We're going after the framework tender that the regional training authorities run for technical colleges. They want a six-axis robot arm that students can stand next to without a fence, to learn machine tending and assembly. I'm planning on 1,000 arms a year. The lowest bid that meets the sheet wins, so parts and assembly have to stay under 9,000 euros an arm, gripper included.

The sheet asks for 900 mm reach to the wrist point and 6 kg at the tool flange, gripper counted in. Base, shoulder, elbow and forearm must do 100 deg/s, the wrist 250, and it should repeat within 0.1 mm. It has to notice when it touches somebody and stop, to category 3, PL d. Coolant splashes about in those workshops, so IP54. Nothing electrical may hang outside where a student can catch it, and you should see from any side whether it's live. College staff bolt it down themselves, so keep it under 25 kg, and they must be able to change a joint drive or a board with hand tools. Include a gripper for practice parts 20 to 40 mm wide and up to 2 kg, on the 6 bar air they have, through 4 mm tube.

Fixed points: the cell table takes four M8 screws on a 160 mm circle. The tool side is ISO 9409-1-50-4-M6 with an eight-pin M12 socket. Our present control cabinet feeds it: four 48 V lines, three of them through its safety relays, 720 W in all, with CAN and a wired safety line. We have our own assembly hall, electronics bench, CNC lathes and mills, and a paint booth. Outside we can call on foundries of every sort, moulders, sheet metal and extrusion firms, board assemblers, gear and motor makers, rubber shops and printing bureaus.

# The design

**What the joints have to carry**

1. **Worst case: arm level, tool straight out.** The flange is then 900 + 176.5 mm from the shoulder, so 6 kg gives 6 × 9.81 × 1.0765 = 63 N m. With the arm's own weight I estimate 138 N m at the shoulder (J2) and 69 at the elbow (J3), to be tested. The base axis (J1) carries no weight on a level table, but takes the shoulder's moment as tilting.

**Keeping weight out of the wrist**

2. **Three drive sizes, two of each.** One size throughout would be cheapest to stock. But a large gear, motor and brake weigh 2.37 kg against 0.71 for the small set. Two of them at the wrist add 3.3 kg × 9.81 × 0.9 m = 29 N m, and J2 would need 167. Pairs still halve the number of drive designs, which serves the price.

3. **Hollow strain-wave gears, 160:1 and 80:1.** They have little backlash, for the 0.1 mm, and leave a hole for wires. At 100:1 the shoulder motor would need 138 / (100 × 0.65) = 2.1 N m; it gives 1.4. At 160:1 the wrist would reach only 142 deg/s.

| Axes | Motor × ratio × efficiency | Rated / peak, N m | Speed, deg/s |
|---|---|---|---|
| J1, J2 | 1.4 × 160 × 0.65 | 145 / 218 | 120 |
| J3, J4 | 0.75 × 160 × 0.65, gear limits to 75 | 75 / 114 | 140 |
| J5, J6 | 0.42 × 80 × 0.75 | 25 / 48 | 280 |

   The payload at the flange asks 6 × 9.81 × 0.1765 = 10.4 N m of J5. Brakes of 2, 1 and 0.5 N m on the motor shafts hold 320, 160 and 40 N m at the joints, before friction helps.

**Limbs that fold past each other**

4. **T-shaped housings.** Shoulder, elbow and wrist each hold two drives with crossing axes, one in the barrel and one in the leg. Six single housings would mean three more castings and three more bolted joints.

5. **Links beside the housings.** A fork round the elbow would have to span about 170 mm and need a second bearing in line with the first. Instead the upper arm runs to one side. The forearm starts on the centre plane, where J4 turns it, then swings out and ends beside the wrist. The crossed roller bearing in each gear takes the tilting moment.

**Feeling a touch**

6. **A torque sensor at every output.** Motor current alone would cost nothing. But a gear of 65% efficiency loses up to 78 N m at rated torque, which is 87 N at the wrist and drifts with temperature. So a 7075-T6 plate with eight spokes joins each gear to its link, with two separate gauge bridges.

7. **Two channels per joint.** The controller reads the motor's encoder, the phase currents and one bridge. A supervisor reads the output's encoder and the other bridge. A difference, silence or a passed limit drops the safety line, and the cabinet opens the bridge, gate-driver and brake supplies without firmware.

**Wires inside, air outside**

8. **A tube with a 12 mm bore through each drive.** It turns with the output, guards the wires and carries the output's encoder ring. The wires lie loose in it and are clipped beyond each end, so they twist over a length instead of at a point. Power, CAN and safety line run from board to board. The CAN pair has no screen, because a screened cable would not stand the wrist's twist.

9. **The two air tubes run outside** in loops, tied to each link. Inside the bores they would crowd wires that have to twist, and outside they are easily replaced. They can still be caught, and safety from that is missed: each loop needs couplings that pull apart and shut off the air. Where they sit without hindering the loop has to be worked out, and the pull has to be tested.

**Splash and status**

10. **Seals.** An axial lip seal in each joint ring stands 1.1 mm proud and so bridges the 0.6 mm gap to the next link. Eight foam gaskets, 1.5 mm thick and squeezed to 1, close covers, caps and floor. An O-ring seals the tool flange.

11. **A light ring round the head** with 14 lamps shines outward all round it.

**Gripper**

12. **A bought parallel gripper** with 15 mm travel a jaw costs less than developing one. Our holders and fingers set the opening at 45 mm down to about 15. At 70 N a jaw and an assumed friction of 0.5, the pads hold 2 × 70 × 0.5 = 70 N; a 2 kg part weighs 20. With coolant, friction can fall to about 0.1, and 2 × 70 × 0.1 = 14 N would drop it. So oily parts need a second pair of fingers, with toes that reach under the part and carry it, changed at the one M3 screw in each finger. Along the pads' width only friction holds, so with an oily part the controller must keep that line level, and the tool pointing no higher than level. The flat pair stays the standard one: a toe can't get under a block that lies flat on the table, and would hold the pad off its side.

**How the pieces are made**

- **Base, three housings, upper arm, forearm:** A356, sand cast with 4 mm walls in housings and links, heat-treated, milled and painted. Cores form the closed hollows, which a die could not release. Six sets of die-casting tools would weigh on the price at 1,000 a year, and so would milling from solid. The housings' bores get 2.5 mm of stock.
- **Stator carriers, rear plates, encoder hubs, joint rings, head:** 6061-T6, turned, because their seats are round and must run true.
- **Rotor shafts, sensor plates, tool flange:** 7075-T6, for thin walls and threads.
- **Covers and caps:** moulded PC-ABS. They carry no load.
- **Floor plate:** laser-cut 5052 sheet. Gaskets and grip pads are die cut.
- **Bought:** gears, frameless motors, brakes, bearings, encoder rings, gauges, seals, sockets, gripper, air valve, fittings. Boards are placed and soldered outside.

**Order of assembly and service**

1. Build and run in each drive on the bench. Shims set both encoder air gaps to 0.5 mm against that drive's own board.
2. Screw the leg's drive into each housing, add its calibrated sensor, bond its ring and press in the seal; then do the same in the barrel.
3. Screw the base to the shoulder, wire it and close its floor. Bolt it to the table.
4. Add upper arm, elbow, forearm and wrist, threading each harness section on the way. Each link centres on a 5 mm pilot before it meets its dowel. Eight screws per joint are reached through the round cap openings.
5. Fit the head, close covers and caps, then fit gripper and air tubes.

For service, the tool board is reached under the tool flange, and the base board under the floor plate once the arm is off its table. A drive is exchanged whole, because its encoders are gauged to its board, and so is a torque sensor, because its gauges are soldered to theirs. For a drive change the harness section has to be drawn out of the tube first, and the joint ring is bonded to the gear, so the spare needs its own ring. That is a bench job with hand tools.

**Check against the brief**

- Reach 900 mm: met, 420 + 480.
- 6 kg at the flange: to be tested; I estimate 138 of 145 N m at J2 and 69 of 75 at J3. The margin is thin: straight out, a full load's centre may lie only about 100 mm beyond the flange.
- Speed: met for any one axis at a time, 120, 140 and 280 deg/s. The 720 W don't feed all axes at full torque and speed: J2 alone takes 145 × 2.09 / 0.65 = 466 W. The path planner must share it out.
- Repeatability 0.1 mm: to be tested.
- Stop on contact, category 3, PL d: the two-channel layout is there; firmware and proof are outstanding. Working beside it without a fence isn't shown either: the force and pressure of a touch or a pinch, also between the gripper's fingers, have to be measured, and speed and grip limited to suit.
- IP54: to be tested.
- No electrical wiring outside: met on the arm; the supply cable plugs in at the back of the base, and has to be clamped down from there to the cabinet. The air valve has to be fixed at the cabinet, so that its cable doesn't hang in the cell.
- Live light seen from any side: missed in some poses, where the arm itself hides the head. A second light ring, round the base, must show it there; to be checked with the forearm hanging in front of both. Its sealed seat on the casting and its feed from the base board have to be worked out.
- Under 25 kg: estimated at 20.85 kg with gripper. Heavy castings could bring it near 23 and eat into J2's margin; to be weighed.
- Hand-tool repair: drive change to be tested; missed for a drive board, gauge board or light board alone. Each drive board carries a label with its readers' measured heights, and a spare comes with a set of shims, so that staff can make up the difference. A routine in the controller then teaches it the motor's angle and the joint's zero. The swap has to be tried before it counts. The light board is glued into the head, which must be redrawn to come apart at screws and a seal. Would the authorities accept a gauge board that comes with its sensor?
- Gripper 20 to 40 mm, 2 kg: opening met with the flat pads. 2 kg is to be tested with dry parts, also in a sudden stop, and is missed with oily ones. The toed fingers for those have to be worked out and tested, as a 40 mm part leaves them only (45 − 40) / 2 = 2.5 mm a side. Even they can't lift an oily block that lies flat on the table; it would have to stand on a strip. An air valve with two coils comes in the box, and stays put when its power fails; whether the cabinet has two outputs free for it must be checked. Holding the part when the air fails is missed. That takes a check valve at the gripper that only the opening air or a hand release unlocks; its place, and the branch that brings it the opening air, have to be worked out.
- Table, tool flange, M12 socket, 4 mm air: met, with four M8 screws on a 2 × 80 = 160 mm circle, four M6 threads on 50 mm, eight pins and 4 mm push-in fittings.
- Cabinet supply: lines met, as the socket's nine pins take the four 48 V lines, their return, the CAN pair, the safety line and earth. Staying within 720 W isn't shown: the path planner must also count logic, gate drivers and brakes.
- 9,000 euros: not costed; quotes and assembly times are needed before the bid. Paired drives, sand castings and the bought gripper serve it.
- Other weak spots: there are no hard stops, so only the controller limits travel, and an overrun would overtwist the wires. Stops, or a limit in both safety channels, have to be worked out before release. With the gripper on, J5 can't fold right back: the fingertips are 327 mm from its axis and the forearm's cap about 264. The controller needs a narrower J5 range for it.

The model that follows doesn't have the tube couplings, the toed fingers, the air valve, the gripper's check valve, the drive boards' labels, the head that comes apart or the second light yet. They must be in it before it is released.

design.py (build123d, millimetres) builds the pieces and their assembly, and ends with product, the parts list, where each made piece names the folder of its shop programs. Its other words: bodies: what moves as one, the first standing still; joins: how the copies of a body hold; joints: a tree, each at 0 in the pose drawn; couples: gears, screws, belts and cables; order: each copy with the way it comes from, and how far; show: about six seconds of the product at work; stands: false if it is held, hung or bolted down; mounted: what a wall, door or bench holds; yearly: how many are made in a year; spec: the ratings, loads, sizes and flows of such a product; drives: what moves each axis; tools: tool points with their payload; unit: two parts of one bought reducer or screw; harnesses: wires and cables with their ends, holds and runs, cut to length. Part 1 of 3:

FILE: design.py
"""Six-axis collaborative arm, 900 mm reach, with a two-finger air gripper."""
import math
from collections import defaultdict
from functools import cache
from types import SimpleNamespace as Sizes

from build123d import *


X, Y, Z = Vector(1, 0, 0), Vector(0, 1, 0), Vector(0, 0, 1)
UP, DOWN = (Align.CENTER, Align.CENTER, Align.MIN), (Align.CENTER, Align.CENTER, Align.MAX)

# ---------------------------------------------------------------- axes
SHOULDER_HEIGHT, UPPER_ARM, FOREARM = 240, 420, 480
SHOULDER_ANGLE, ELBOW_ANGLE = 20.5, 102.5  # forward, from the arm straight up
WRIST_ANGLE = 180 - SHOULDER_ANGLE - ELBOW_ANGLE  # the tool points straight down
HEAD_BEARING, GRIPPER_BEARING = -80, -28  # of the tool socket and of the jaws' travel, from +x
TOOL_ANGLE = 135
GRIPPER_CLOCK = HEAD_BEARING - GRIPPER_BEARING
INLET_BEARING = 135  # supply socket at the back of the base

# ---------------------------------------------------------------- screws: class 12.9, set with thread locker wherever they clamp metal
PITCH = {2: 0.4, 2.5: 0.45, 3: 0.5, 4: 0.7, 5: 0.8, 6: 1, 8: 1.25, 16: 1.5, 20: 1.5}
CLEAR = {2: 2.2, 2.5: 2.7, 3: 3.4, 4: 4.5, 5: 5.5, 6: 6.6, 8: 9}
HEAD = {2: 3.8, 2.5: 4.5, 3: 5.5, 4: 7, 5: 8.5, 6: 10, 8: 13}
KEY = {2: 1.5, 2.5: 2, 3: 2.5, 4: 3, 5: 4, 6: 5, 8: 6}
POST_FLATS = {2.5: 4.5, 3: 5.5, 4: 6}
FIT, LINK_FIT = 0.02, 0.05  # off the radius of a spigot or a bonded seat, and of a drive where it slides into a casting
PILOT_FIT, METAL_PRESS, BEARING_PRESS = 0.005, 0.015, 0.008  # on the radius: play of a pilot that centres a gear or an encoder; interference of the output tube; of a bearing in its N7 seat
LEAD, LINK_LEAD = 0.4, 1  # lead-in chamfers; the larger one at a link's pilot
LINK_PILOT, DOWEL, DOWEL_SEAT = 5, (3, 6), 3.5  # a link is on its pilot before it meets the dowel, which stands 2.5 out of its blind hole
M3_THREAD, DOWEL_HOLE, DOWEL_PRESS, SEAL_WASHER = 7, 3.5, 0.02, 0.5

# ---------------------------------------------------------------- drives, in three sizes; z = 0 is the housing's mouth, the output looks to +z
TUBE_R, TUBE_BORE_R, TUBE_FLANGE_R, TUBE_FLANGE, TUBE_NOSE_R, TUBE_SEAT_R, TUBE_MOUTH = 7.5, 6, 10, 2, 9, 8, 1.5  # the bore passes an XT30 plug
SHAFT_BORE_R, FRONT_JOURNAL_R, REAR_JOURNAL_R, BRAKE_SEAT_R, BRAKE_FLATS = 8, 12.5, 10, 9.9, 18.6
CAM_SCREW_R, CAM_WEB, CAM_THREAD, REAR_THREAD = 10.25, 2.5, 6.5, 6.5
GEAR_SKIRT, GEAR_PILOT = 1.5, 3  # wall and depth of the H6 recess in the circular spline that takes the carrier's flange
TUBE_SEAL_R, TUBE_SEAL, TUBE_BEARING_R, TUBE_BEARING = 13, 4, 10.5, 4
BRAKE_COIL, BRAKE_DISC, BRAKE_PLATE, BRAKE_AIR, BRAKE, BRAKE_BORE_R = 6, 1.8, 1.5, 0.15, 11, 12.8  # drawn let off, with air on both sides of the disc
BRAKE_HUB, BRAKE_ROOT_R, BRAKE_TIP_R, BRAKE_TEETH, BRAKE_TOOTH = 10, 11.2, 12.2, 18, 2
REAR_FLANGE, REAR_SPIGOT, REAR_LIP, SHIM, LEAD_NOTCH = 4.5, 1.5, 1.5, 0.5, 8  # the shim is picked to leave the rotor 0.02 to 0.05 of end float
# Both encoders of a drive: an axial nonius ring of 32 and 31 pole pairs, tracks 26.08 and 18.88 across, 0.5 from its iC-MU reader on the drive board.
ENCODER_R, ENCODER_BORE_R, ENCODER_RING, ENCODER_RIM, READER_R, READER_ROOM = 15, 8, 1.2, 0.8, 11.24, 1.4
FAST_BOSS_R, FAST_SEAT, SLOW_BOSS_R, SLOW_SEAT, HUB_DISC, HUB_LIP, BEARING_SINK = 13.5, 6, 11.5, 5, 1.2, 0.7, 0.3
SET_SCREW, TUBE_FLAT, SLOW_SCREW_Z = (2, 4), 0.3, 3  # the hubs drive nothing: their set screws take 0.1 N m and thread locker
FAST_STOP = BEARING_SINK + TUBE_BEARING + HUB_LIP
# Each air gap is set to 0.5 +-0.05 by a shim under its hub's lip, picked after gauging the drive with its own board: up to 1 for the motor, 0.2 to 1.8 for the output.
FAST_SHIM, SLOW_SHIM = (16.2, 19.6, 0.5), (12.4, 14.8, 1)
SLOW_STOP = SLOW_SEAT + SLOW_SHIM[2]
STANDOFF, BOARD, THIN_BOARD = 25, 1.6, 0.8
POWER_PLUGS = Sizes(x=-8, spread=0.7, peg=1.8, peg_at=(4.77, 3.48))  # spread: share of a drive board's radius; the peg of a Molex Mega-Fit 76829 header, from its middle
RIM_ANGLES = [45 + 90 * k + side * 11 for k in range(4) for side in (-1, 1)]
DOWEL_ANGLE, SPOKES, SPOKE_RELIEF, TONGUES, TONGUE = 45, 8, 0.5, (0, 90, 180, 270), 5
GAUGE, GAUGE_ANGLES, GAUGE_LEAD, GAUGE_PITCH = (5.5, 5.5, 0.3), (67.5, 247.5, 112.5, 292.5), 0.2, 2.1
GAUGE_LOOP, GAUGE_NOTCH, GAUGE_NOTCH_WIDTH = 3, 2, 8  # outward from a gauge's middle: its leads' slack loops begin, and the board's edge is cut back for them
GAUGE_POSTS, GAUGE_SPACER, GAUGE_PLUG, GAUGE_BOARD_GAP = TONGUES[1:], 2, -145, 50  # the board is open so many degrees to each side of the cable clip
REAR_SCREWS, BOARD_POSTS, BRAKE_SCREWS, CAM_SCREWS = (22, 112, 202, 292), (45, 135, 225, 315), (0, 120, 240), (0, 90, 180, 270)
HUB_SCREWS = range(15, 360, 30)
LEAD_PITCH, STANDOFF_THREAD = 2.2, 7
BUSH_WALL, BUSH_SKIRT, BUSH_PRESS = 1.5, 4.2, 0.2
CLIP_ANGLE, REAR_CLIP_POST, FRONT_CLIP_POST, CLIP_REACH, CLIP_WIDTH, CLIP_BAND = 135, 20, 8, 7, 6, 1
CLIP_BORES = {"Bus clip": 5.5, "Forearm clip": 5, "Head clip": 3.5}
SINK = Sizes(x=-21.5, width=10, length=75, leg=7, web=8, pad=1.2, gap=1, pad_length=54, grip=11.5)
RING_GAP, SEAL_WIDTH, SEAL_DEPTH, SEAL_HEIGHT, SEAL_PRESS = 0.6, 1.8, 2, 3.1, 0.15
WRIST_TICKS, TICK_PITCH, TICK_WIDTH, TICK_DEPTH, INDEX_DOT = (2, 6, 6, 10, 6, 6, 2), 2.7, 1, 0.2, 2  # zero scale of a wrist ring, read against a dot on the next link


def drive(**given):
    """A drive's sizes, with the levels of its stack worked out from the gear backward."""
    s = Sizes(**given)
    s.rated, s.peak = (min(limit, int(s.motor_nm * amps / s.motor_amps * s.ratio * s.efficiency)) for limit, amps in zip(s.gear_nm, (s.motor_amps, s.peak_amps)))
    s.pitch_r = s.gear * 1.27
    s.z_gear = s.flange + s.spline + s.outer_flange
    s.z_out = s.flange + s.cup + s.race
    s.z_plate = s.z_out + s.plate
    s.seat = s.z_plate - s.ring  # depth of the sensor's seat in the next link
    s.mouth_r, s.bolt_thread = s.gear_r + 0.5, s.bolt[1] - s.z_gear + 1
    s.z_wall = s.flange - 1 - s.bearing_width
    s.z_stack = s.z_wall - 1 - s.winding
    s.z_spigot = s.z_stack - s.stack - s.winding - 1
    s.z_end = s.z_spigot - REAR_SPIGOT
    s.z_back = s.z_end - REAR_FLANGE
    s.z_rear_bearing = s.z_back + REAR_LIP + SHIM
    s.z_brake = s.z_back - BRAKE
    s.z_board = s.z_back - STANDOFF
    s.z_fast, s.z_slow = s.z_board + READER_ROOM + ENCODER_RING, s.z_board - BOARD - READER_ROOM - ENCODER_RING  # the rings' seats, one on each side of the board
    s.z_shaft_end, s.z_tube_end, s.z_brake_hub = s.z_fast + FAST_STOP + FAST_SHIM[2], s.z_slow - SLOW_SEAT, s.z_fast + FAST_STOP + FAST_SEAT
    s.z_web = s.flange + 2 + CAM_WEB
    s.z_seal = s.z_web + 2.7
    s.rear_screw_r, s.post_r, s.board_r, s.lead_r = (s.stator_r + s.carrier_r) / 2, s.carrier_r - 4, s.carrier_r - 0.5, s.carrier_r - 3.5
    s.coil_r, s.brake_screw_r = (s.stator_r + s.gap_r) / 2, s.brake_r - 3
    s.gauge_r, s.tongue_r, s.window_r, s.pilot_r = (s.hub_r + s.rim_r) / 2, s.rim_r - 4, s.rim_r + 0.8, s.gear_r - GEAR_SKIRT
    angles = [360 * (k + 0.5) / s.gear_holes for k in range(s.gear_holes)]
    s.tack_angles = angles[:: s.gear_holes // 2]  # two short screws keep gear and carrier together on the bench
    s.bolt_angles = [a for a in angles if a not in s.tack_angles]
    return s


# Each gear is a short-cup set of its size, cased by its maker with a crossed roller bearing and a flange to this drawing.
# gear_nm: the gear's limits for mean and for repeated peak torque. The large and the medium motor have the fast winding.
LARGE = drive(name="Large", ring=19, flange=6, carrier_r=48, brake_r=34, brake_nm=2, brake_grams=220,
              gear=32, ratio=160, efficiency=0.65, gear_nm=(151, 261), gear_grams=1700, gear_r=58, bolt_r=53, gear_holes=14, bolt=(4, 30), tack=(4, 20),
              spline=9, outer_flange=6, cup=22, neck_r=46, race_r=36, race=14,
              stator_r=42.5, gap_r=31.5, rotor_r=25.5, stack=13, winding=5.5, motor_nm=1.4, motor_amps=12, peak_amps=18, rpm=3200, motor_grams=(164, 169, 120),
              bearing_width=7, front_bearing=("6805", 18.5), rear_bearing=("6804", 16),
              plate=10, plate_r=54, rim_screw_r=49, rim_r=44, hub_r=27, hub_screw_r=22, spoke=13, spoke_root=2.6, screw=(5, 16), link_flange=7, face_r=54,
              motor_awg=16, motor_lead=85, brake_lead=47, twist=232, tails=(46, 60, 100, 105))
MEDIUM = drive(name="Medium", ring=15, flange=5, carrier_r=40.5, brake_r=28, brake_nm=1, brake_grams=145,
               gear=25, ratio=160, efficiency=0.65, gear_nm=(75, 123), gear_grams=900, gear_r=48, bolt_r=44, gear_holes=14, bolt=(3, 25), tack=(3, 16),
               spline=7, outer_flange=4.5, cup=17, neck_r=36.5, race_r=28.5, race=12,
               stator_r=35, gap_r=25.5, rotor_r=20, stack=10, winding=5, motor_nm=0.75, motor_amps=7.8, peak_amps=11.4, rpm=3800, motor_grams=(89, 104, 72),
               bearing_width=7, front_bearing=("6805", 18.5), rear_bearing=("6804", 16),
               plate=8, plate_r=43, rim_screw_r=38.5, rim_r=34, hub_r=21.5, hub_screw_r=17.5, spoke=10, spoke_root=1.6, screw=(4, 12), link_flange=5, face_r=42.5,
               motor_awg=20, motor_lead=67, brake_lead=46, twist=202, tails=(46, 55, 88, 85))
SMALL = drive(name="Small", ring=13, flange=5, carrier_r=30.5, brake_r=23, brake_nm=0.5, brake_grams=90,
              gear=20, ratio=80, efficiency=0.75, gear_nm=(34, 51), gear_grams=460, gear_r=38, bolt_r=34, gear_holes=10, bolt=(3, 20), tack=(3, 14),
              spline=6.5, outer_flange=3, cup=14, neck_r=30, race_r=23, race=9,
              stator_r=25, gap_r=17.5, rotor_r=13, stack=14, winding=4, motor_nm=0.42, motor_amps=4.4, peak_amps=8.5, rpm=3800, motor_grams=(69, 44, 49),
              bearing_width=4, front_bearing=("6705", 16), rear_bearing=("6704", 13.5),
              plate=6, plate_r=35, rim_screw_r=31, rim_r=27.5, hub_r=16.5, hub_screw_r=13, spoke=7, spoke_root=1.3, screw=(3, 10), link_flange=5, face_r=34.5,
              motor_awg=22, motor_lead=65, brake_lead=44, twist=176, tails=(47, 68, 72, 70))

# ---------------------------------------------------------------- T housings: barrel along x with its mouth at +x, leg along -z
WALL, COLLAR, PAD, BACK_FACE, BORE_STOCK = 4, 14, 1.5, 3, 2.5  # cast wall, tapped collar in a mouth, cast metal on a flange and in a bore
CAST_FILLET = 2
CROWN, BELLY_AT = 2, -6  # the barrel rises so many degrees toward its cover, and is fullest here
COVER_SLANT, COVER_PULL, COVER_WALL, COVER_SCREW, COVER_LUG_R, LUG_SET, LUG_SPOT = 30, 6, 3, 4, 6, 4, 8.5
GASKET, GASKET_GAP, GASKET_WIDTH = 1.5, 1, 3  # closed-cell foam, self-adhesive on the casting's side, squeezed by a third
RIM_LIP, RIM_LIP_WIDTH, RIM_PLAY, RIM_FLANGE, RIM_ROOT, RIM_FLARE = 2, 2.5, 0.5, 3, 9, 1.25  # a lip inside the gasket's land centres gasket and cover
SHOULDER = Sizes(name="Shoulder", drive=LARGE, barrel=79, barrel_r=65, belly_r=74, back=92, back_r=65, corner=11, leg=147, leg_r=65, root_r=66, blend=24,
                 seam=-34, screw_y=60, post=50, notch=True)
ELBOW = Sizes(name="Elbow", drive=MEDIUM, barrel=74, barrel_r=54, belly_r=60.5, back=82, back_r=53.5, corner=10, leg=127, leg_r=51, root_r=55, blend=24,
              seam=-30, screw_y=48.5, post=40, notch=True)
WRIST = Sizes(name="Wrist", drive=SMALL, barrel=62, barrel_r=41.5, belly_r=46.5, back=66, back_r=41.5, corner=8, leg=102, leg_r=41.5, root_r=40, blend=16,
              seam=-26, screw_y=28, post=30, notch=False)
TEES = {t.name: t for t in (SHOULDER, ELBOW, WRIST)}

# ---------------------------------------------------------------- links: z runs along the link from its first axis
CAP_WALL, CAP_EDGE, CAP_TAPER, CAP_FLOOR, HATCH_WALL, LUG_R = 2.5, 3.5, 0.03, 2.5, 7, 5
CAP_SINK, CAP_PLAY = 2, 0.25  # a recess in the link holds each cap and its gasket
SHOULDER_CAP = Sizes(name="Shoulder cap", r=57.5, seat_r=60.5, height=13, screw_r=43)
ELBOW_CAP = Sizes(name="Elbow cap", r=46, seat_r=48.5, height=13, screw_r=34)
FOREARM_CAP = Sizes(name="Forearm cap", r=51.5, seat_r=51.75, height=9, screw_r=36)
WRIST_CAP = Sizes(name="Wrist cap", r=38, seat_r=40.5, height=10, screw_r=26)


def link_hub(tee, cap, length, end_r, along, toward):
    mouth = Plane((tee.barrel + tee.drive.ring, 0, along), toward, X)
    return Sizes(drive=tee.drive, cap=cap, r=tee.barrel_r, length=length, end_r=end_r, mouth=mouth, hatch=mouth.offset(length))


def oval(z, x0, x1, depth, fullness, lean=0):
    return (z, lean, x0, 0.45 * (x1 - x0), depth, fullness, x1, 0.45 * (x1 - x0), depth, fullness)


SHOULDER_HUB = link_hub(SHOULDER, SHOULDER_CAP, 82, 60, 0, Z)
ELBOW_HUB = link_hub(ELBOW, ELBOW_CAP, 69, 48, UPPER_ARM, -Z)
WRIST_HUB = link_hub(WRIST, WRIST_CAP, 49, 40, FOREARM, -Z)
HUB_BLEND = 15
WRIST_DOT = Plane(WRIST_HUB.mouth.offset(4).origin + Y * WRIST_HUB.r, Z, Y)
FOREARM_MOUTH = Plane.XY.offset(ELBOW.leg + MEDIUM.ring)
HATCH_SLANT = 17
FOREARM_HATCH = Plane(Pos(-4, 0, 209) * Rot(0, -HATCH_SLANT, 0))
# A row of the control net: z, lean of the section, then for its inner and its outer side: edge x, length of the round, half depth, fullness.
UPPER_ARM_ROWS = (oval(0, 100, 188, 58, 0.7), oval(70, 101, 189, 57.5, 0.72), oval(140, 101, 184, 55, 0.74), oval(210, 99, 178, 52, 0.74),
                  oval(280, 96, 171, 48, 0.74), oval(340, 93, 165, 45, 0.74), oval(UPPER_ARM, 86, 157, 43, 0.72))
FOREARM_ROWS = ((FOREARM_MOUTH.origin.Z, 0, -52, 50, 52, 0.55, 52, 50, 52, 0.55), (159, 0.07, -55, 54, 55, 0.55, 73, 46, 52, 0.57),
                (178, 0.18, -58, 55, 56, 0.55, 96, 40, 47, 0.62), (196, 0.28, -60, 55, 56, 0.55, 109, 34, 44, 0.66),
                (208, 0.31, -60, 55, 56, 0.55, 115, 31, 42, 0.68), (215, 0.32, -53, 50, 53, 0.55, 118, 30, 41, 0.69),
                (217, 0.34, -5, 42, 47, 0.55, 119.5, 29.5, 40.6, 0.69), (221, 0.34, 40, 32, 41, 0.6, 121, 29, 40, 0.7),
                (238, 0.3, 51, 30, 39, 0.65, 125, 28, 38.5, 0.7), oval(266, 61, 128, 37, 0.72, 0.22), oval(308, 70, 130, 34.5, 0.74, 0.12),
                oval(360, 76, 130, 32.5, 0.75, 0.03), oval(420, 77, 129, 31, 0.75), oval(FOREARM, 76, 125, 33, 0.75))

# ---------------------------------------------------------------- base
BASE_HEIGHT = SHOULDER_HEIGHT - SHOULDER.leg - LARGE.ring
BASE_R, BASE_RIM, BASE_WAIST, BASE_TOP_R = 91, 24, (75, 50), 66
FOOT_BOLT_R, FOOT, POCKET_R, POCKET_FLARE = 80, 8, 12, 25
TABLE_SCREW, TABLE_WASHER = 20, 1.6
TABLE_TOP = TABLE_SCREW - TABLE_WASHER - FOOT  # the screws reach down to z = 0, into the T-nuts of the table, which is left out
FOOT_BOLTS, FOOT_DOWELS = (0, 90, 180, 270), (45, 225)
BASE_ROOM_R, FLOOR_R, FLOOR_DEPTH, FLOOR, FLOOR_SCREW_R, FLOOR_NOTCH_R, FLOOR_LAND = 82, 85, 5.5, 1.5, 60, 14, 3.5
INLET_Z, INLET_FACE, INLET_BOSS_R = 19, 92, 15
BASE_MOUTH = Plane(Pos(0, 0, BASE_HEIGHT) * Rot(0, 0, INLET_BEARING) * Rot(180, 0, 0))
BASE_CEILING = LARGE.seat + LARGE.link_flange
INLET = Plane(Rot(0, 0, INLET_BEARING) * Plane.YZ.offset(INLET_FACE).location * Pos(0, INLET_Z))
BASE_DOT, BASE_DOT_D = Plane(Rot(0, 0, INLET_BEARING + 90) * Plane.YZ.offset(71.2).location * Pos(0, 59)), 4
BASE_BOARD = Sizes(r=55, flat=38, post_r=50.5, screw=3, post=10)

# ---------------------------------------------------------------- flange head, in the frame of the last drive
HEAD_R, HEAD_NECK_R, LIGHT_TOP, LIGHT_BOTTOM, HEAD_END = 47.5, 42, 33.3, 36.5, 68.5
HEAD_JOINT = SMALL.z_plate + SMALL.link_flange
HEAD_DOT_ANGLE = HEAD_BEARING + 90 + TOOL_ANGLE
HEAD_DOT = Plane(Z * 16, Z, polar(1, HEAD_DOT_ANGLE)).offset(43.1)
HEAD_SPIGOT_R, HEAD_LIP_R, HEAD_WEB, HEAD_BORE_R, LIGHT_SEAT = 38.5, 45.5, 3.5, 37, 1
LIGHT_SLOT = Sizes(r=41.5, width=6, end=57)
SOCKET_Z, SOCKET_FACE, SOCKET_SPOT, SOCKET_THREAD, SOCKET_NOSE = 52, 46, 22, 8, 13
SOCKET = Plane((SOCKET_FACE, 0, SOCKET_Z), Y, X)
FLANGE_R, FLANGE_DISC, FLANGE_SINK, FLANGE_SCREW_R, FLANGE_SCREWS = 45, 6, 3.5, 41, range(30, 360, 60)
FLANGE_PILOT, TOOL_THREAD, TOOL_DOWEL, O_RING, LIGHT_BED = 3, 9, 7, 1, 0.15
CONE_DOWEL_ANGLE, FLANGE_DOWEL_ANGLE = 225, 60  # dowels clock the body to the cone and the flange to the body
TOOL_SPIGOT, TOOL_SPIGOT_R, TOOL_RECESS_R, TOOL_RECESS, TOOL_BOLT_R, TOOL_BOLTS = 6, 31.5, 15.75, 6, 25, (45, 135, 225, 315)  # ISO 9409-1-50-4-M6
TOOL_FACE = HEAD_END + TOOL_SPIGOT
TOOL_BOARD = Sizes(r=35.5, flat=22, post_r=31.5, screw=2.5, post=10)
LAMPS, LAMP_R = 14, 41.6

# ---------------------------------------------------------------- gripper: z runs down from the adapter, the jaws travel along x
ADAPTER, ADAPTER_SPIGOT, ADAPTER_GRIP, ADAPTER_DOWEL, GRIPPER_PILOT_R, GRIPPER_SCREW_Y = 17, 5.5, 8.5, 12, 4, 9
ADAPTER_SEAT, ADAPTER_SPIGOT_R, ADAPTER_RECESS_R = 15, TOOL_RECESS_R - LINK_FIT, 32  # the tool flange seats in a recess round the adapter's spigot
GRIPPER_L, GRIPPER_W, GRIPPER_BODY, GRIPPER_END, GRIPPER_GRIP, STROKE = 50, 30, 46, 69, 52, 15  # the pads close from 45 to 15, on nuts from M10 up
JAW_IN, JAW_OUT, JAW_END, JAW_W, JAW_SCREW_Z = 18, 26, 84, 18, 79.5
HOLDER_IN, HOLDER_OUT, HOLDER_TOP, HOLDER_END, HOLDER_W, HOLDER_BEVEL = 24, 44, 74, 107, 25, 9
TENON_IN, TENON_TOP, TENON_W, TENON_SCREW_Z = 36, 94, 11, 100
INDEX_HOLES, INDEX_Z, INDEX_D, INDEX_DEPTH = (-5.1, -1.7, 1.7, 5.1), 94, 4, 3
SIDE_HOLES, SIDE_HOLE_X, SIDE_HOLE_D, SIDE_HOLE_DEPTH = (86, 95), 32, 2.5, 4
FINGER_IN, FINGER_OUT, FINGER_STEP, FINGER_W, TIP_IN, TIP_OUT, TIP_TOP, TIP_END = 27, 43, 122, 22, 24, 31, 116, 134
GRIP_PAD, FINGER_GAP, FINGER_SINK = 1.5, 1.8, 4
PORTS = [Plane((-GRIPPER_L / 2, -6, z), Y, -X) for z in (10, 22)]
FITTING = 16
SWITCH_SCREW, SWITCH_THREAD = (2.5, 3), 3.8
SWITCH_SCREWS = [Plane.YZ.offset(GRIPPER_L / 2 + x).location * Pos(y, z) for x, y, z in ((4, 0, GRIPPER_BODY - 3), (4, -3, GRIPPER_END - 8), (0.5, 7, GRIPPER_END - 8))]

# ---------------------------------------------------------------- air tubes and their ties
HOSE, HOSE_PAIR_R, TIE_WIDTH, TIE = 4, 3.5, 4.8, 1.3


# ================================================================ sketches and features that many pieces share
def polar(r, angle, z=0):
    return Vector(r * math.cos(math.radians(angle)), r * math.sin(math.radians(angle)), z)


def circle_of(r, angles, z=0):
    return [Pos(polar(r, a, z)) for a in angles]


def facing_down(places):
    return [p * Rot(180, 0, 0) for p in places]


def profile(*corners):
    """A closed outline in XZ; a third number at a corner chamfers it."""
    points = []
    for k, corner in enumerate(corners):
        here, beside = Vector(*corner[:2]), (corners[k - 1], corners[(k + 1) % len(corners)])
        points += [here + (Vector(*c[:2]) - here).normalized() * corner[2] for c in beside] if len(corner) > 2 else [here]
    with BuildSketch(Plane.XZ) as outline:
        with BuildLine():
            Polyline(*points, close=True)
        make_face()
    return outline.sketch


def band(r0, r1, z0, z1, *edge):
    return profile((r0, z0, *edge), (r1, z0, *edge), (r1, z1, *edge), (r0, z1, *edge))


def drill(places, d, depth):
    with Locations(*places):
        Cylinder(d / 2, depth, align=DOWN, mode=Mode.SUBTRACT)


def tap(places, d, depth):
    """Blind threads, drilled two pitches deeper."""
    drill(places, d, depth)
    drill(places, d - PITCH[d], depth + 2 * PITCH[d])


def ream(places, d, depth):
    """Blind dowel holes, drilled 1 deeper."""
    drill(places, d, depth)
    drill(places, round(d) - 0.2, depth + 1)


def spot(place, d):
    """A mark made with a 90 degree spot drill, d across at the surface."""
    with Locations(place.offset(-d / 2)):
        Cone(0, d, d, align=UP, mode=Mode.SUBTRACT)


def meeting_edges(part, *bodies):
    return [e for e in part.edges() if all(b.shell().distance_to(e @ 0.4) < 0.001 for b in bodies)]


def creases(part):
    normals = defaultdict(list)
    for face in part.faces():
        for edge in face.edges():
            normals[edge].append(face.normal_at(edge @ 0.5))
    return [edge for edge, n in normals.items() if n[0].dot(n[-1]) < 0.95]


# ================================================================ T housings and their covers
def barrel_body(t, wall=0):
    with BuildPart() as barrel:
        with BuildSketch(Plane.XZ) as half:
            with BuildLine():
                front, back = (t.barrel + 10, t.barrel_r - 1.5 - wall), (wall - t.back, t.back_r - wall)
                ThreePointArc(front, (BELLY_AT, t.belly_r - wall), back)
                Polyline(back, (back[0], 0), (front[0], 0), front)
            make_face()
            fillet(half.vertices().sort_by_distance((*back, 0))[0], t.corner - wall)
        revolve(axis=Axis.X)
    return barrel.part.rotate(Axis((t.barrel, 0, 0), Y), CROWN)


@cache
def tee_body(name, wall=0):
    t = TEES[name]
    barrel = barrel_body(t, wall)
    leg = Solid.make_cone(t.leg_r - wall, t.root_r - wall, t.leg, Plane((0, 0, -t.leg), -X, Z))
    with BuildPart() as tee:
        add([barrel, leg])
        fillet(meeting_edges(tee.part, barrel, leg), t.blend + wall)
        split(bisect_by=Plane.YZ.offset(t.barrel), keep=Keep.BOTTOM)
    return tee.part


def tee_mouths(t):
    return Plane((t.barrel, 0, 0), -Z, X), Plane((0, 0, -t.leg), X, -Z)


def cover_seam(t):
    return Plane(Pos(t.seam, 0, 0) * Rot(0, COVER_SLANT - 90, 0))


def cover_frame(t):
    """On the spot faces of the housing's two lugs; the cover comes off along z."""
    return Plane(Pos(t.seam + LUG_SET, 0, 0) * Rot(0, COVER_PULL - 90, 0))


def cover_screws(t, z=0):
    return circle_of(t.screw_y, (90, 270), z)


def rim_outline(t, wall, z=GASKET):
    """The barrel's section z over the seam and wall under its skin, laid on the seam."""
    rim = section(cover_seam(t).offset(z).location.inverse() * barrel_body(t, wall), Plane.XY).wire()
    with BuildSketch() as outline:
        with BuildLine():
            Spline(*(rim @ (k / 48) for k in range(48)), periodic=True)
        make_face()
    return outline.sketch


def lip_outline(t, inset=0):
    return rim_outline(t, COVER_WALL + RIM_PLAY + inset)


def rim_flange(t):
    """Cast inside the rim, it carries the lip and keeps the gasket's land whole where the rim flares into the leg."""
    opening, top, root = lip_outline(t, RIM_LIP_WIDTH), RIM_LIP + PAD, -RIM_FLANGE - RIM_ROOT
    sections = [Pos(0, 0, top) * opening, Pos(0, 0, -RIM_FLANGE) * opening, Pos(0, 0, root) * opening.scale(RIM_FLARE)]
    with BuildPart() as flange:
        revolve(band(0, t.leg, root, top), Axis.Z)
        loft(sections, ruled=True, mode=Mode.SUBTRACT)
    return cover_seam(t) * flange.part


def tee_room(t):
    """The cored hollow, which leaves a collar in each mouth, and a flange and two lugs for the cover"""
    r = t.drive.carrier_r - BORE_STOCK
    with BuildPart() as room:
        add(tee_body(t.name, WALL))
        for mouth in tee_mouths(t):
            revolve(mouth * profile((r, 1), (r + 25, 1), (r + 25, -2 * COLLAR), (r, -COLLAR + 2)), Axis(mouth.origin, mouth.z_dir), mode=Mode.SUBTRACT)
        with BuildSketch(cover_frame(t).offset(-11)):
            with Locations((0, t.screw_y + 12), (0, -t.screw_y - 12)):
                SlotCenterToCenter(24, 2 * COVER_LUG_R, rotation=90)
        extrude(amount=13, mode=Mode.SUBTRACT)
        on_wall = meeting_edges(room.part, tee_body(t.name, WALL))
        fillet([e for e in creases(room.part) if e in on_wall], CAST_FILLET)
        add(rim_flange(t), mode=Mode.SUBTRACT)
    return room.part


def make_housing(t):
    s, seam = t.drive, cover_seam(t)
    with BuildPart() as housing:
        add(tee_body(t.name))
        split(bisect_by=seam, keep=Keep.BOTTOM)
        extrude(seam * lip_outline(t), RIM_LIP, dir=seam.z_dir)
        add(tee_room(t), mode=Mode.SUBTRACT)
        for mouth in tee_mouths(t):
            seat = profile((0, 1), (s.carrier_r + 1.5, 1), (s.carrier_r, -0.5), (s.carrier_r, -COLLAR - 1), (0, -COLLAR - 1))
            revolve(mouth * seat, Axis(mouth.origin, mouth.z_dir), mode=Mode.SUBTRACT)
            tap([mouth.location * p for p in circle_of(s.bolt_r, s.bolt_angles)], s.bolt[0], s.bolt_thread)
        lugs = [cover_frame(t).location * p for p in cover_screws(t)]
        drill(facing_down(lugs), LUG_SPOT, 5)
        tap(lugs, COVER_SCREW, STANDOFF_THREAD + 0.5)
    return housing.part


def cover_body(t, wall=0):
    return cover_frame(t).location.inverse() * barrel_body(t, wall)


def cover_rim(t):
    return Plane(cover_frame(t).location.inverse() * cover_seam(t).offset(GASKET_GAP).location)


def cover_wells(t, wall=0):
    """The two screw wells, or with wall the bosses round them; on shoulder and elbow they open to the side as notches."""
    d = HEAD[COVER_SCREW] + 0.6 + 2 * wall
    with BuildPart() as wells:
        for side in (1, -1):
            with BuildSketch(Plane.XY.offset(t.post + CAP_FLOOR * (not wall))):
                with Locations((0, side * (t.screw_y + 7 * t.notch))):
                    SlotCenterToCenter(14, d, rotation=90) if t.notch else Circle(d / 2)
            extrude(amount=25, taper=-1.5)
    return wells.part


def cover_room(t):
    with BuildPart() as room:
        add(cover_body(t, COVER_WALL))
        for boss in cover_wells(t, 2).solids():
            add(boss, mode=Mode.SUBTRACT)
            fillet(meeting_edges(room.part, cover_body(t, COVER_WALL), boss), 1)
    return room.part


def make_cover(t):
    with BuildPart() as cover:
        add(cover_body(t))
        split(bisect_by=cover_rim(t), keep=Keep.TOP)
        add(cover_room(t), mode=Mode.SUBTRACT)
        add(cover_wells(t), mode=Mode.SUBTRACT)
        drill(cover_screws(t, t.post + CAP_FLOOR), CLEAR[COVER_SCREW], CAP_FLOOR)
    return cover.part


def make_cover_gasket(t):
    with BuildPart() as gasket:
        extrude(rim_outline(t, 0.1, GASKET_GAP / 2) - lip_outline(t, -0.05), GASKET, dir=Z)
    return gasket.part


# ================================================================ upper arm, forearm and their caps
def link_section(row, wall):
    z, lean, x0, a0, b0, k0, x1, a1, b1, k1 = row
    p, q, dip = x0 + a0, x1 - a1, lean * wall / 20
    a0, b0, a1, b1 = a0 - 1.15 * wall, b0 - wall, a1 - 1.15 * wall, b1 - wall
    half = [[(p - a0, 0), (p - a0, k0 * b0), (p - k0 * a0, b0), (p, b0)],
            [(p, b0), ((2 * p + q) / 3, b0), ((p + 2 * q) / 3, b1), (q, b1)],
            [(q, b1), (q + k1 * a1, b1), (q + a1, k1 * b1), (q + a1, 0)]]
    whole = half + [[(x, -y) for x, y in curve[::-1]] for curve in half[::-1]]
    return Wire([Edge.make_bezier(*(Vector(x, y, z + lean * x - dip * (x1 - x)) for x, y in curve)) for curve in whole])


def faired(rows, count):
    """Rows at even steps along the cubic spline that has the given rows as its control polygon."""
    mix = lambda a, b, t=0.5: [u + t * (v - u) for u, v in zip(a, b)]
    for _ in range(7):
        rows = [rows[0], *(r for a, b in zip(rows, rows[1:]) for r in (mix(a, b), b))]
        rows = [rows[0], *(mix(b, mix(a, c)) for a, b, c in zip(rows, rows[1:], rows[2:])), rows[-1]]
    return [mix(rows[int(s)], rows[math.ceil(s)], s % 1) for s in (i * (len(rows) - 1) / (count - 1) for i in range(count))]


@cache
def limb(rows, wall=0):
    return Solid.make_loft([link_section(row, wall) for row in faired(rows, 4 * len(rows) - 3)])


def hub_body(h, z0, z1, wall=0):
    """A link's barrel, which narrows in a shallow arc from the joint ring to the cap."""
    with BuildPart() as hub:
        with BuildSketch(Plane.XZ):
            with BuildLine():
                arc = [(wall - h.r + (h.r - h.end_r) * (z / h.length) ** 2, z) for z in (z0, (z0 + z1) / 2, z1)]
                ThreePointArc(*arc)
                Polyline(arc[2], (0, z1), (0, z0), arc[0])
            make_face()
        revolve(axis=Axis.Z)
    return h.mouth * hub.part


def scoop(h, sunk=0):
    """What is turned away round a cap, where the link stands higher than the cap's seat."""
    r = h.cap.seat_r
    with BuildPart() as cone:
        revolve(profile((0, -sunk), (r, -sunk), (r + 30, 30 - sunk), (0, 30 - sunk)), Axis.Z)
    return h.hatch * cone.part.rotate(Axis.Z, 180)


def link_body(rows, *hubs):
    with BuildPart() as link:
        add(limb(rows))
        for h in hubs:
            barrel = hub_body(h, -30, h.length + 30)
            add(barrel)
            fillet(meeting_edges(link.part, limb(rows), barrel), HUB_BLEND)
    return link.part


def link_room(rows, *hubs):
    """The cored hollow, which leaves a cup with a flange for each drive and a wall under each cap"""
    with BuildPart() as room:
        add(limb(rows, WALL))
        for h in hubs:
            floor = h.drive.seat + h.drive.link_flange + PAD
            drill([h.mouth.offset(floor).location], 2 * h.r + 3, floor + 20)
            add(scoop(h, HATCH_WALL), mode=Mode.SUBTRACT)
            add(hub_body(h, floor, h.length - HATCH_WALL, WALL))
    return room.part


def forearm_room():
    floor = MEDIUM.seat + MEDIUM.link_flange + PAD
    with BuildPart() as room:
        add(link_room(FOREARM_ROWS, WRIST_HUB))
        split(bisect_by=FOREARM_MOUTH.offset(floor), keep=Keep.TOP)
        drill(facing_down([FOREARM_HATCH.offset(-HATCH_WALL).location]), 2 * (FOREARM_CAP.r + 6), 45)
    return room.part


def cut_drive_seat(s, mouth):
    """A link's bore round the gear, the pilot and face for the torque sensor's rim, its eight screws and its dowel"""
    bore, top = s.mouth_r, s.seat + s.link_flange
    outline = profile((0, -1), (bore + LEAD, -1), (bore + LEAD, 0), (bore, LEAD), (bore, s.seat - LINK_PILOT), (s.plate_r, s.seat - LINK_PILOT, LINK_LEAD), (s.plate_r, s.seat),
                      (s.window_r, s.seat), (s.window_r, top), (s.face_r, top), (s.face_r, top + BACK_FACE), (0, top + BACK_FACE))
    revolve(mouth * outline, Axis(mouth.origin, mouth.z_dir), mode=Mode.SUBTRACT)
    drill([mouth.location * p for p in circle_of(s.rim_screw_r, RIM_ANGLES, top)], CLEAR[s.screw[0]], s.link_flange)
    dowel = facing_down([mouth.location * Pos(polar(s.rim_screw_r, DOWEL_ANGLE, s.seat))])
    ream(dowel, DOWEL[0] + FIT, DOWEL_HOLE)
    with Locations(*dowel):
        Cone(DOWEL[0] / 2 - LEAD, DOWEL[0] / 2 + LEAD, 2 * LEAD, align=DOWN, mode=Mode.SUBTRACT)


def hatch_outline(c):
    with BuildSketch() as opening:
        Circle(c.r - GASKET_WIDTH)
        with Locations((0, c.screw_r + 10), (0, -c.screw_r - 10)):
            SlotCenterToCenter(20, 2 * LUG_R, rotation=90, mode=Mode.SUBTRACT)
        fillet([v for v in opening.vertices() if abs(v.Y) > c.screw_r + 1], 4.5)
    return opening.sketch


def cut_hatch(c, seat):
    """The recess for a cap, and the opening through which the link is screwed to its drive"""
    drill([seat.location], 2 * (c.r + CAP_PLAY), CAP_SINK)
    extrude(seat * hatch_outline(c), HATCH_WALL + 1, dir=-seat.z_dir, mode=Mode.SUBTRACT)
    drill([seat.location * p for p in circle_of(c.screw_r, (90, 270))], 3, HATCH_WALL + 1)


def cut_hub(h):
    drill([h.mouth.location], 2 * h.r + 50, 40)
    add(scoop(h), mode=Mode.SUBTRACT)
    cut_drive_seat(h.drive, h.mouth)
    cut_hatch(h.cap, h.hatch)


def make_upper_arm():
    with BuildPart() as arm:
        add(link_body(UPPER_ARM_ROWS, SHOULDER_HUB, ELBOW_HUB))
        add(link_room(UPPER_ARM_ROWS, SHOULDER_HUB, ELBOW_HUB), mode=Mode.SUBTRACT)
        cut_hub(SHOULDER_HUB)
        cut_hub(ELBOW_HUB)
    return arm.part


def make_forearm():
    with BuildPart() as arm:
        add(link_body(FOREARM_ROWS, WRIST_HUB))
        add(forearm_room(), mode=Mode.SUBTRACT)
        cut_hub(WRIST_HUB)
        cut_drive_seat(MEDIUM, FOREARM_MOUTH)
        drill(facing_down([FOREARM_HATCH.location]), 2 * FOREARM_CAP.seat_r, 45)
        cut_hatch(FOREARM_CAP, FOREARM_HATCH)
        spot(WRIST_DOT, INDEX_DOT)
    return arm.part


def cap_body(c, wall=0):
    with BuildPart() as dish:
        revolve(profile((0, GASKET_GAP), (c.r - wall, GASKET_GAP), (c.r - wall - CAP_TAPER * (c.height - wall), c.height - wall), (0, c.height - wall)), Axis.Z)
        fillet(dish.edges().sort_by(Axis.Z)[-1], CAP_EDGE - wall)
    return dish.part


def cap_pins(c):
    """Two sunk screw holes, and two small blind holes to lift the cap by."""
    screws = circle_of(c.screw_r, (90, 270))
    with BuildPart() as holes:
        with Locations(*screws):
            Cylinder(CLEAR[3] / 2, CAP_FLOOR, align=UP)
            with Locations((0, 0, CAP_FLOOR)):
                Cone(2.9, 3.1, c.height - CAP_FLOOR, align=UP)
        with Locations(*circle_of(c.screw_r, (0, 180), c.height)):
            Cone(1.25, 1.35, 2.6, align=DOWN)
    return holes.part


def make_cap(c):
    with BuildPart() as cap:
        add(cap_body(c))
        add(cap_body(c, CAP_WALL), mode=Mode.SUBTRACT)
        with Locations(*circle_of(c.screw_r, (90, 270))):
            Cone(4.3, 4.6, c.height - 1, align=UP)
        with Locations(*circle_of(c.screw_r, (0, 180), c.height)):
            Cone(2.5, 2.8, 4.3, align=DOWN)
        fillet([e for e in cap.edges().filter_by(GeomType.CIRCLE) if e.radius < LUG_R and math.isclose(e.arc_center.Z, c.height - CAP_WALL)], CAP_WALL / 3)
        add(cap_pins(c), mode=Mode.SUBTRACT)
    return cap.part


def make_cap_gasket(c):
    with BuildPart() as gasket:
        revolve(band(c.r - GASKET_WIDTH, c.r + 0.2, 0, GASKET), Axis.Z)
    return gasket.part


def joint_ring_profile(s, r):
    top, step = s.ring - RING_GAP, s.ring - RING_GAP - SEAL_DEPTH
    return profile((s.gear_r, 0, LEAD), (r, 0, 0.3), (r, top, 0.3), (s.gear_r + SEAL_WIDTH, top, 0.3), (s.gear_r + SEAL_WIDTH, step), (s.gear_r, step))


def ring_ticks(s, r, lengths):
    """The middle of each tick's floor, and its length."""
    rows = [TICK_PITCH * (k - len(lengths) // 2) for k in range(len(lengths))]
    return [(Vector(math.sqrt(r * r - y * y) - TICK_DEPTH, y, (s.ring - RING_GAP) / 2), length) for y, length in zip(rows, lengths)]


def make_joint_ring(s, r, ticks=()):
    with BuildPart() as ring:
        revolve(joint_ring_profile(s, r), Axis.Z)
        for floor, length in ring_ticks(s, r, ticks):
            with BuildSketch(Plane(floor, Z, X)):
                SlotOverall(length, TICK_WIDTH)
            extrude(amount=1, mode=Mode.SUBTRACT)
    return ring.part


def make_lip_seal(s):
    r, lip, back = s.gear_r, SEAL_HEIGHT, s.gear_r + SEAL_WIDTH + SEAL_PRESS
    with BuildPart() as seal:
        revolve(profile((r + 0.2, 0), (back, 0), (back, 1.2), (r + 0.9, 1.4), (r + 1.7, lip), (r + 1.1, lip), (r + 0.2, 1.4)), Axis.Z)
    return seal.part


# ================================================================ base
def floor_outline(play=0):
    with BuildSketch() as outline:
        Circle(FLOOR_R - play)
        with Locations(*circle_of(FOOT_BOLT_R, FOOT_BOLTS + FOOT_DOWELS)):
            Circle(FLOOR_NOTCH_R + play, mode=Mode.SUBTRACT)
        fillet([v for v in outline.vertices() if math.hypot(v.X, v.Y) > FOOT_BOLT_R], 4.5 - play)
    return outline.sketch


def bolt_pocket(reach=22):
    with BuildSketch() as pocket:
        with BuildLine():
            left, right = (Vector(FOOT_BOLT_R, 0) + polar(POCKET_R, side * (90 + POCKET_FLARE)) for side in (1, -1))
            ThreePointArc(left, (FOOT_BOLT_R - POCKET_R, 0), right)
            Polyline(right, right + polar(reach, -POCKET_FLARE), left + polar(reach, POCKET_FLARE), left)
        make_face()
    return pocket.sketch


def base_body():
    with BuildPart() as base:
        with BuildSketch(Plane.XZ) as half:
            with BuildLine():
                rim, top = (BASE_R - 1, BASE_RIM), (BASE_TOP_R, BASE_HEIGHT)
                ThreePointArc(rim, BASE_WAIST, top)
                Polyline(top, (0, BASE_HEIGHT), (0, 0), (BASE_R, 0), rim)
            make_face()
            fillet(half.vertices().sort_by_distance((*rim, 0))[0], 6)
        revolve(axis=Axis.Z)
        with BuildSketch(INLET) as boss:
            with Locations((0, -INLET_Z)):
                Trapezoid(2 * INLET_BOSS_R + 3, INLET_Z + INLET_BOSS_R, 88, align=(Align.CENTER, Align.MIN))
            fillet(boss.vertices().group_by(Axis.Y)[-1], INLET_BOSS_R - 1)
        extrude(amount=-16)
    return base.part


def base_room():
    """The hollow underside, with a boss behind each bolt, dowel and floor screw"""
    ceiling = BASE_HEIGHT - BASE_CEILING - 2
    with BuildPart() as room:
        revolve(profile((0, 0), (BASE_ROOM_R, 0), (BASE_ROOM_R - 1, BASE_RIM), (BASE_ROOM_R - 9, ceiling), (0, ceiling)), Axis.Z)
        with Locations(*circle_of(FOOT_BOLT_R, FOOT_BOLTS + FOOT_DOWELS)):
            Cone(FLOOR_NOTCH_R + 2, FLOOR_NOTCH_R + 5, ceiling, align=UP, mode=Mode.SUBTRACT)
        with Locations(*circle_of(FLOOR_SCREW_R + 3, FOOT_BOLTS)):
            Cone(6.5, 8, ceiling, align=UP, mode=Mode.SUBTRACT)
        fillet([e for e in creases(room.part) if e.center().Z > 1], CAST_FILLET)
    return room.part


def make_base():
    ceiling = BASE_MOUTH.offset(BASE_CEILING).location
    with BuildPart() as base:
        add(base_body())
        add(base_room(), mode=Mode.SUBTRACT)
        for angle in FOOT_BOLTS:
            extrude(Pos(0, 0, FOOT) * Rot(0, 0, angle) * bolt_pocket(), BASE_HEIGHT, dir=Z, mode=Mode.SUBTRACT)
        drill(circle_of(FOOT_BOLT_R, FOOT_BOLTS, FOOT), CLEAR[8], FOOT)
        ream(facing_down(circle_of(FOOT_BOLT_R, FOOT_DOWELS)), 6, 8)
        extrude(floor_outline(), FLOOR_DEPTH, dir=Z, mode=Mode.SUBTRACT)
        extrude(floor_outline() - floor_outline(FLOOR_LAND), FLOOR_DEPTH + GASKET_GAP, dir=Z, mode=Mode.SUBTRACT)
        tap(facing_down(circle_of(FLOOR_SCREW_R, FOOT_BOLTS, FLOOR_DEPTH)), 3, M3_THREAD)
        cut_drive_seat(LARGE, BASE_MOUTH)
        drill(facing_down([ceiling]), 2 * BASE_BOARD.r, 6)
        drill([ceiling * p for p in circle_of(BASE_BOARD.post_r, (0, 90, 270))], 3, LARGE.link_flange)  # earth screw and the board's posts
        drill([INLET.location], 20, 22)
        spot(BASE_DOT, BASE_DOT_D)
    return base.part


def make_floor_gasket():
    with BuildPart() as gasket:
        extrude(floor_outline(0.3) - floor_outline(GASKET_WIDTH), GASKET, dir=Z)
    return gasket.part


def make_floor_plate():
    with BuildPart() as plate:
        extrude(floor_outline(0.4), FLOOR, dir=Z)
        drill(circle_of(FLOOR_SCREW_R, FOOT_BOLTS, FLOOR), CLEAR[3], FLOOR)
    return plate.part


# ================================================================ made pieces of a drive
def carrier_profile(s):
    """The flange's rim is the gear's pilot, and runs true with the seats of bearing and stator."""
    r, bearing = s.carrier_r - LINK_FIT, s.front_bearing[1] - BEARING_PRESS
    return profile((bearing - 1.2, s.flange), (s.pilot_r - PILOT_FIT, s.flange, 0.3), (s.pilot_r - PILOT_FIT, 0, 0.3), (r, 0), (r, s.z_end, LEAD),
                   (s.stator_r + FIT, s.z_end, LEAD), (s.stator_r + FIT, s.z_stack), (s.stator_r - 1, s.z_stack), (s.stator_r - 1, s.z_wall),
                   (bearing, s.z_wall, LEAD), (bearing, s.flange - 1), (bearing - 1.2, s.flange - 1))


def make_stator_carrier(s):
    with BuildPart() as carrier:
        revolve(carrier_profile(s), Axis.Z)
        drill(circle_of(s.bolt_r, s.bolt_angles, s.flange), CLEAR[s.bolt[0]], s.flange)
        drill(circle_of(s.bolt_r, s.tack_angles, s.flange), s.tack[0], s.flange)
        tap(facing_down(circle_of(s.rear_screw_r, REAR_SCREWS, s.z_end)), 2.5, REAR_THREAD)
    return carrier.part


def shaft_profile(s):
    front, magnets, rear = s.flange + 2, s.z_stack + 2, s.z_rear_bearing + s.bearing_width
    return profile((SHAFT_BORE_R, front, 0.2), (FRONT_JOURNAL_R, front, LEAD), (FRONT_JOURNAL_R, s.z_wall), (FRONT_JOURNAL_R + 1.2, s.z_wall),
                   (FRONT_JOURNAL_R + 1.2, s.z_wall - 1), (s.rotor_r + 1.5, s.z_wall - 1), (s.rotor_r + 1.5, magnets), (s.rotor_r - FIT, magnets),
                   (s.rotor_r - FIT, magnets - s.stack - 4, LEAD), (REAR_JOURNAL_R + 1.2, magnets - s.stack - 4), (REAR_JOURNAL_R + 1.2, rear),
                   (REAR_JOURNAL_R, rear), (REAR_JOURNAL_R, s.z_back + 1), (BRAKE_SEAT_R, s.z_back), (BRAKE_SEAT_R, s.z_shaft_end, 0.3), (SHAFT_BORE_R, s.z_shaft_end, 0.2))


def make_rotor_shaft(s):
    with BuildPart() as shaft:
        revolve(shaft_profile(s), Axis.Z)
        tap(circle_of(CAM_SCREW_R, CAM_SCREWS, s.flange + 2), 2.5, CAM_THREAD)
        with Locations(*circle_of(BRAKE_FLATS / 2 + 1, (90, 270), s.z_shaft_end)):
            Box(20, 2, FAST_SEAT + BRAKE_HUB, align=UP, mode=Mode.SUBTRACT)  # two flats drive the brake's hub, and take the encoder hub's set screws
    return shaft.part


def rear_plate_profile(s):
    bearing, boss = s.rear_bearing[1] - BEARING_PRESS, s.z_rear_bearing + s.bearing_width
    raised = [(bearing + 3, s.z_spigot), (bearing + 3, boss, 0.3)] if boss > s.z_spigot + 0.1 else []
    return profile((REAR_JOURNAL_R + 1.5, s.z_back), (s.carrier_r - 0.2, s.z_back, LEAD), (s.carrier_r - 0.2, s.z_end), (s.stator_r, s.z_end),
                   (s.stator_r, s.z_spigot, LEAD), *raised, (bearing, boss, LEAD), (bearing, s.z_back + REAR_LIP), (REAR_JOURNAL_R + 1.5, s.z_back + REAR_LIP))


def lead_notch(r):
    with BuildSketch() as notch:
        with Locations((-r - 15, 0)):
            RectangleRounded(30, LEAD_NOTCH, 2.6)
    return notch.sketch

def make_rear_plate(s):
    with BuildPart() as plate:
        revolve(rear_plate_profile(s), Axis.Z)
        drill(circle_of(s.rear_screw_r, REAR_SCREWS, s.z_end), CLEAR[2.5], REAR_FLANGE)
        drill(circle_of(s.post_r, BOARD_POSTS, s.z_end), 2.5, REAR_FLANGE)
        drill(circle_of(s.brake_screw_r, BRAKE_SCREWS, s.z_spigot), 2.5, REAR_FLANGE + REAR_SPIGOT)
        extrude(Pos(0, 0, s.z_back) * lead_notch(s.coil_r - 2), REAR_FLANGE + REAR_SPIGOT, mode=Mode.SUBTRACT)
        if s is LARGE:
            drill(sink_screws(s.z_spigot), 2.5, REAR_FLANGE + REAR_SPIGOT)
    return plate.part


def sink_screws(z):
    return [Pos(SINK.x, side * (SINK.length - SINK.leg) / 2, z) for side in (1, -1)]


def make_heat_sink():
    """It stands astride the brake on the rear plate (z = 0), and takes the heat of the large bridge through a pad."""
    height = STANDOFF - SINK.gap
    with BuildPart() as sink:
        with Locations((SINK.x, 0)):
            Box(SINK.width, SINK.length, height, align=UP)
            Box(SINK.width, SINK.length - 2 * SINK.leg, height - SINK.web, align=UP, mode=Mode.SUBTRACT)
        drill(sink_screws(height), CLEAR[2.5], height)
        drill(sink_screws(height), 5, height - SINK.grip)
    return sink.part


def make_thermal_pad():
    with BuildPart() as pad:
        Box(SINK.width, SINK.pad_length, SINK.pad, align=UP)
    return pad.part


def tube_profile(s):
    under, low, seat, r = s.z_out - TUBE_FLANGE, s.z_out - s.race, TUBE_SEAT_R + METAL_PRESS, TUBE_R - PILOT_FIT
    return profile((TUBE_BORE_R, s.z_plate, TUBE_MOUTH), (TUBE_NOSE_R - FIT, s.z_plate, LEAD), (TUBE_NOSE_R - FIT, s.z_out), (TUBE_FLANGE_R - 0.2, s.z_out),
                   (TUBE_FLANGE_R - 0.2, under, 0.3), (seat, under), (seat, low), (r, low - 1.5), (r, s.z_tube_end, LEAD), (TUBE_BORE_R, s.z_tube_end, 0.2))


def make_output_tube(s):
    with BuildPart() as tube:
        revolve(tube_profile(s), Axis.Z)
        with Locations((TUBE_R - TUBE_FLAT, 0, s.z_tube_end)):
            Box(1, 10, SLOW_SEAT, align=(Align.MIN, Align.CENTER, Align.MIN), mode=Mode.SUBTRACT)  # flat for the encoder hub's set screw
    return tube.part


def ring_pocket(boss_r):
    """The corners of an encoder hub round its ring, whose seat is z = 0."""
    r, outside = ENCODER_R + FIT, ENCODER_R + FIT + ENCODER_RIM
    return (boss_r, HUB_DISC), (outside, HUB_DISC, 0.3), (outside, -ENCODER_RIM), (r, -ENCODER_RIM, 0.2), (r, 0)


def radial(r, z, angles):
    return [Plane(polar(r, a, z), Z, polar(1, a)).location for a in angles]


def fast_hub_screws(r):
    return radial(r, FAST_STOP + FAST_SEAT / 2, (90, 270))


def slow_hub_screws(r):
    return radial(r, SLOW_SCREW_Z, [0])


def fast_hub_profile():
    """A lip parts the rotor shaft's end from the bearing that steadies the output tube."""
    top, bore, seat, lip = FAST_STOP + FAST_SEAT, BRAKE_SEAT_R + PILOT_FIT, TUBE_BEARING_R - BEARING_PRESS, BRAKE_SEAT_R - 0.9
    return profile((bore, top, 0.3), (FAST_BOSS_R, top, 0.3), *ring_pocket(FAST_BOSS_R), (seat, 0, 0.3), (seat, FAST_STOP - HUB_LIP), (lip, FAST_STOP - HUB_LIP), (lip, FAST_STOP), (bore, FAST_STOP))


def make_fast_hub():
    with BuildPart() as hub:
        revolve(fast_hub_profile(), Axis.Z)
        drill(fast_hub_screws(FAST_BOSS_R), SET_SCREW[0], SET_SCREW[1] + 1)
    return hub.part


def slow_hub_profile():
    top = SLOW_STOP + HUB_LIP
    return profile((TUBE_BORE_R + 0.2, top), (SLOW_BOSS_R, top, LEAD), *ring_pocket(SLOW_BOSS_R), (TUBE_R, 0, 0.3), (TUBE_R, SLOW_STOP), (TUBE_BORE_R + 0.2, SLOW_STOP))


def make_slow_hub():
    with BuildPart() as hub:
        revolve(slow_hub_profile(), Axis.Z)
        drill(slow_hub_screws(SLOW_BOSS_R), SET_SCREW[0], SET_SCREW[1] + 1)
    return hub.part


def sensor_outline(s):
    """Hub and rim of the torque sensor, joined by shear spokes."""
    with BuildSketch() as outline:
        Circle(s.plate_r - LINK_FIT)
        Circle(s.rim_r, mode=Mode.SUBTRACT)
        Circle(s.hub_r)
        with PolarLocations(s.gauge_r, SPOKES, 180 / SPOKES):
            Rectangle(s.rim_r - s.hub_r + 3, s.spoke)
        with PolarLocations(s.tongue_r + 3, len(TONGUES)):
            SlotCenterToCenter(6, TONGUE)  # the rim's tongues carry the gauge board and a cable clip
        fillet([v for v in outline.vertices() if abs(v.Y) > 1 and round(math.hypot(v.X, v.Y), 3) in (s.hub_r, s.rim_r)], s.spoke_root)
    return outline.sketch


def gauge_places(s):
    return [Rot(0, 0, angle) * Pos(s.gauge_r, 0) for angle in GAUGE_ANGLES]


def gauge_leads():
    return [Pos(0, k * GAUGE_PITCH) for k in (-1, 0, 1)]


def sensor_blank(s):
    """Only the hub lies on the gear's output."""
    r, boss = s.plate_r - LINK_FIT, s.hub_r - 0.5
    return profile((TUBE_NOSE_R, 0, LEAD), (boss, 0), (boss, SPOKE_RELIEF), (r, SPOKE_RELIEF, LEAD), (r, s.plate, LEAD), (TUBE_NOSE_R, s.plate, LEAD))


def make_sensor_plate(s):
    with BuildPart() as plate:
        extrude(sensor_outline(s), s.plate, dir=Z)
        revolve(sensor_blank(s), Axis.Z, mode=Mode.INTERSECT)
        drill(circle_of(s.hub_screw_r, HUB_SCREWS, s.plate), CLEAR[s.screw[0]], s.plate)
        drill(circle_of(s.rim_screw_r, RIM_ANGLES, s.plate), s.screw[0], s.plate)
        ream(circle_of(s.rim_screw_r, [DOWEL_ANGLE], s.plate), DOWEL[0] - DOWEL_PRESS, DOWEL_SEAT)
        drill(circle_of(s.tongue_r, TONGUES, s.plate), 2.5, s.plate)
    return plate.part


def make_drive_board(s):
    with BuildPart() as board:
        Cylinder(s.board_r, BOARD, align=UP)
        drill([Pos(0, 0, BOARD)], 2 * SHAFT_BORE_R, BOARD)
        drill(circle_of(s.post_r, BOARD_POSTS, BOARD), CLEAR[2.5], BOARD)
        if s is not SMALL:
            drill([Pos(POWER_PLUGS.x, side * POWER_PLUGS.spread * s.board_r, BOARD) * Pos(POWER_PLUGS.peg_at) for side in (1, -1)], POWER_PLUGS.peg, BOARD)
        for angle in (0, 180):  # for the leads of motor and brake
            extrude(Rot(0, 0, angle) * lead_notch(s.lead_r - 2.5), BOARD, mode=Mode.SUBTRACT)
    return board.part


def make_gauge_board(s):
    with BuildPart() as board:
        with BuildSketch():
            Circle(s.window_r - 1.5)
            Circle(s.hub_r + 0.3, mode=Mode.SUBTRACT)
            Polygon((0, 0), polar(2 * s.rim_r, -GAUGE_BOARD_GAP), polar(2 * s.rim_r, GAUGE_BOARD_GAP), align=None, mode=Mode.SUBTRACT)
            with Locations(*(gauge * Pos(GAUGE_NOTCH, 0) for gauge in gauge_places(s))):
                RectangleRounded(20, GAUGE_NOTCH_WIDTH, 1, align=(Align.MIN, Align.CENTER), mode=Mode.SUBTRACT)
        extrude(amount=BOARD)
        drill(circle_of(s.tongue_r, GAUGE_POSTS, BOARD), CLEAR[2.5], BOARD)
    return board.part


def make_cable_bush():
    """A cap stretched over the output encoder's hub; the wires slide on its rounded mouth."""
    inside, outside = SLOW_BOSS_R - BUSH_PRESS, SLOW_BOSS_R - BUSH_PRESS + BUSH_WALL
    with BuildPart() as bush:
        revolve(profile((TUBE_BORE_R, 0), (inside, 0), (inside + 0.05, -BUSH_SKIRT, 0.3), (outside + 0.1, -BUSH_SKIRT), (outside, BUSH_WALL), (TUBE_BORE_R, BUSH_WALL)), Axis.Z)
        fillet(bush.edges().filter_by(GeomType.CIRCLE).group_by(Axis.Z)[-1], BUSH_WALL - 0.2)
    return bush.part
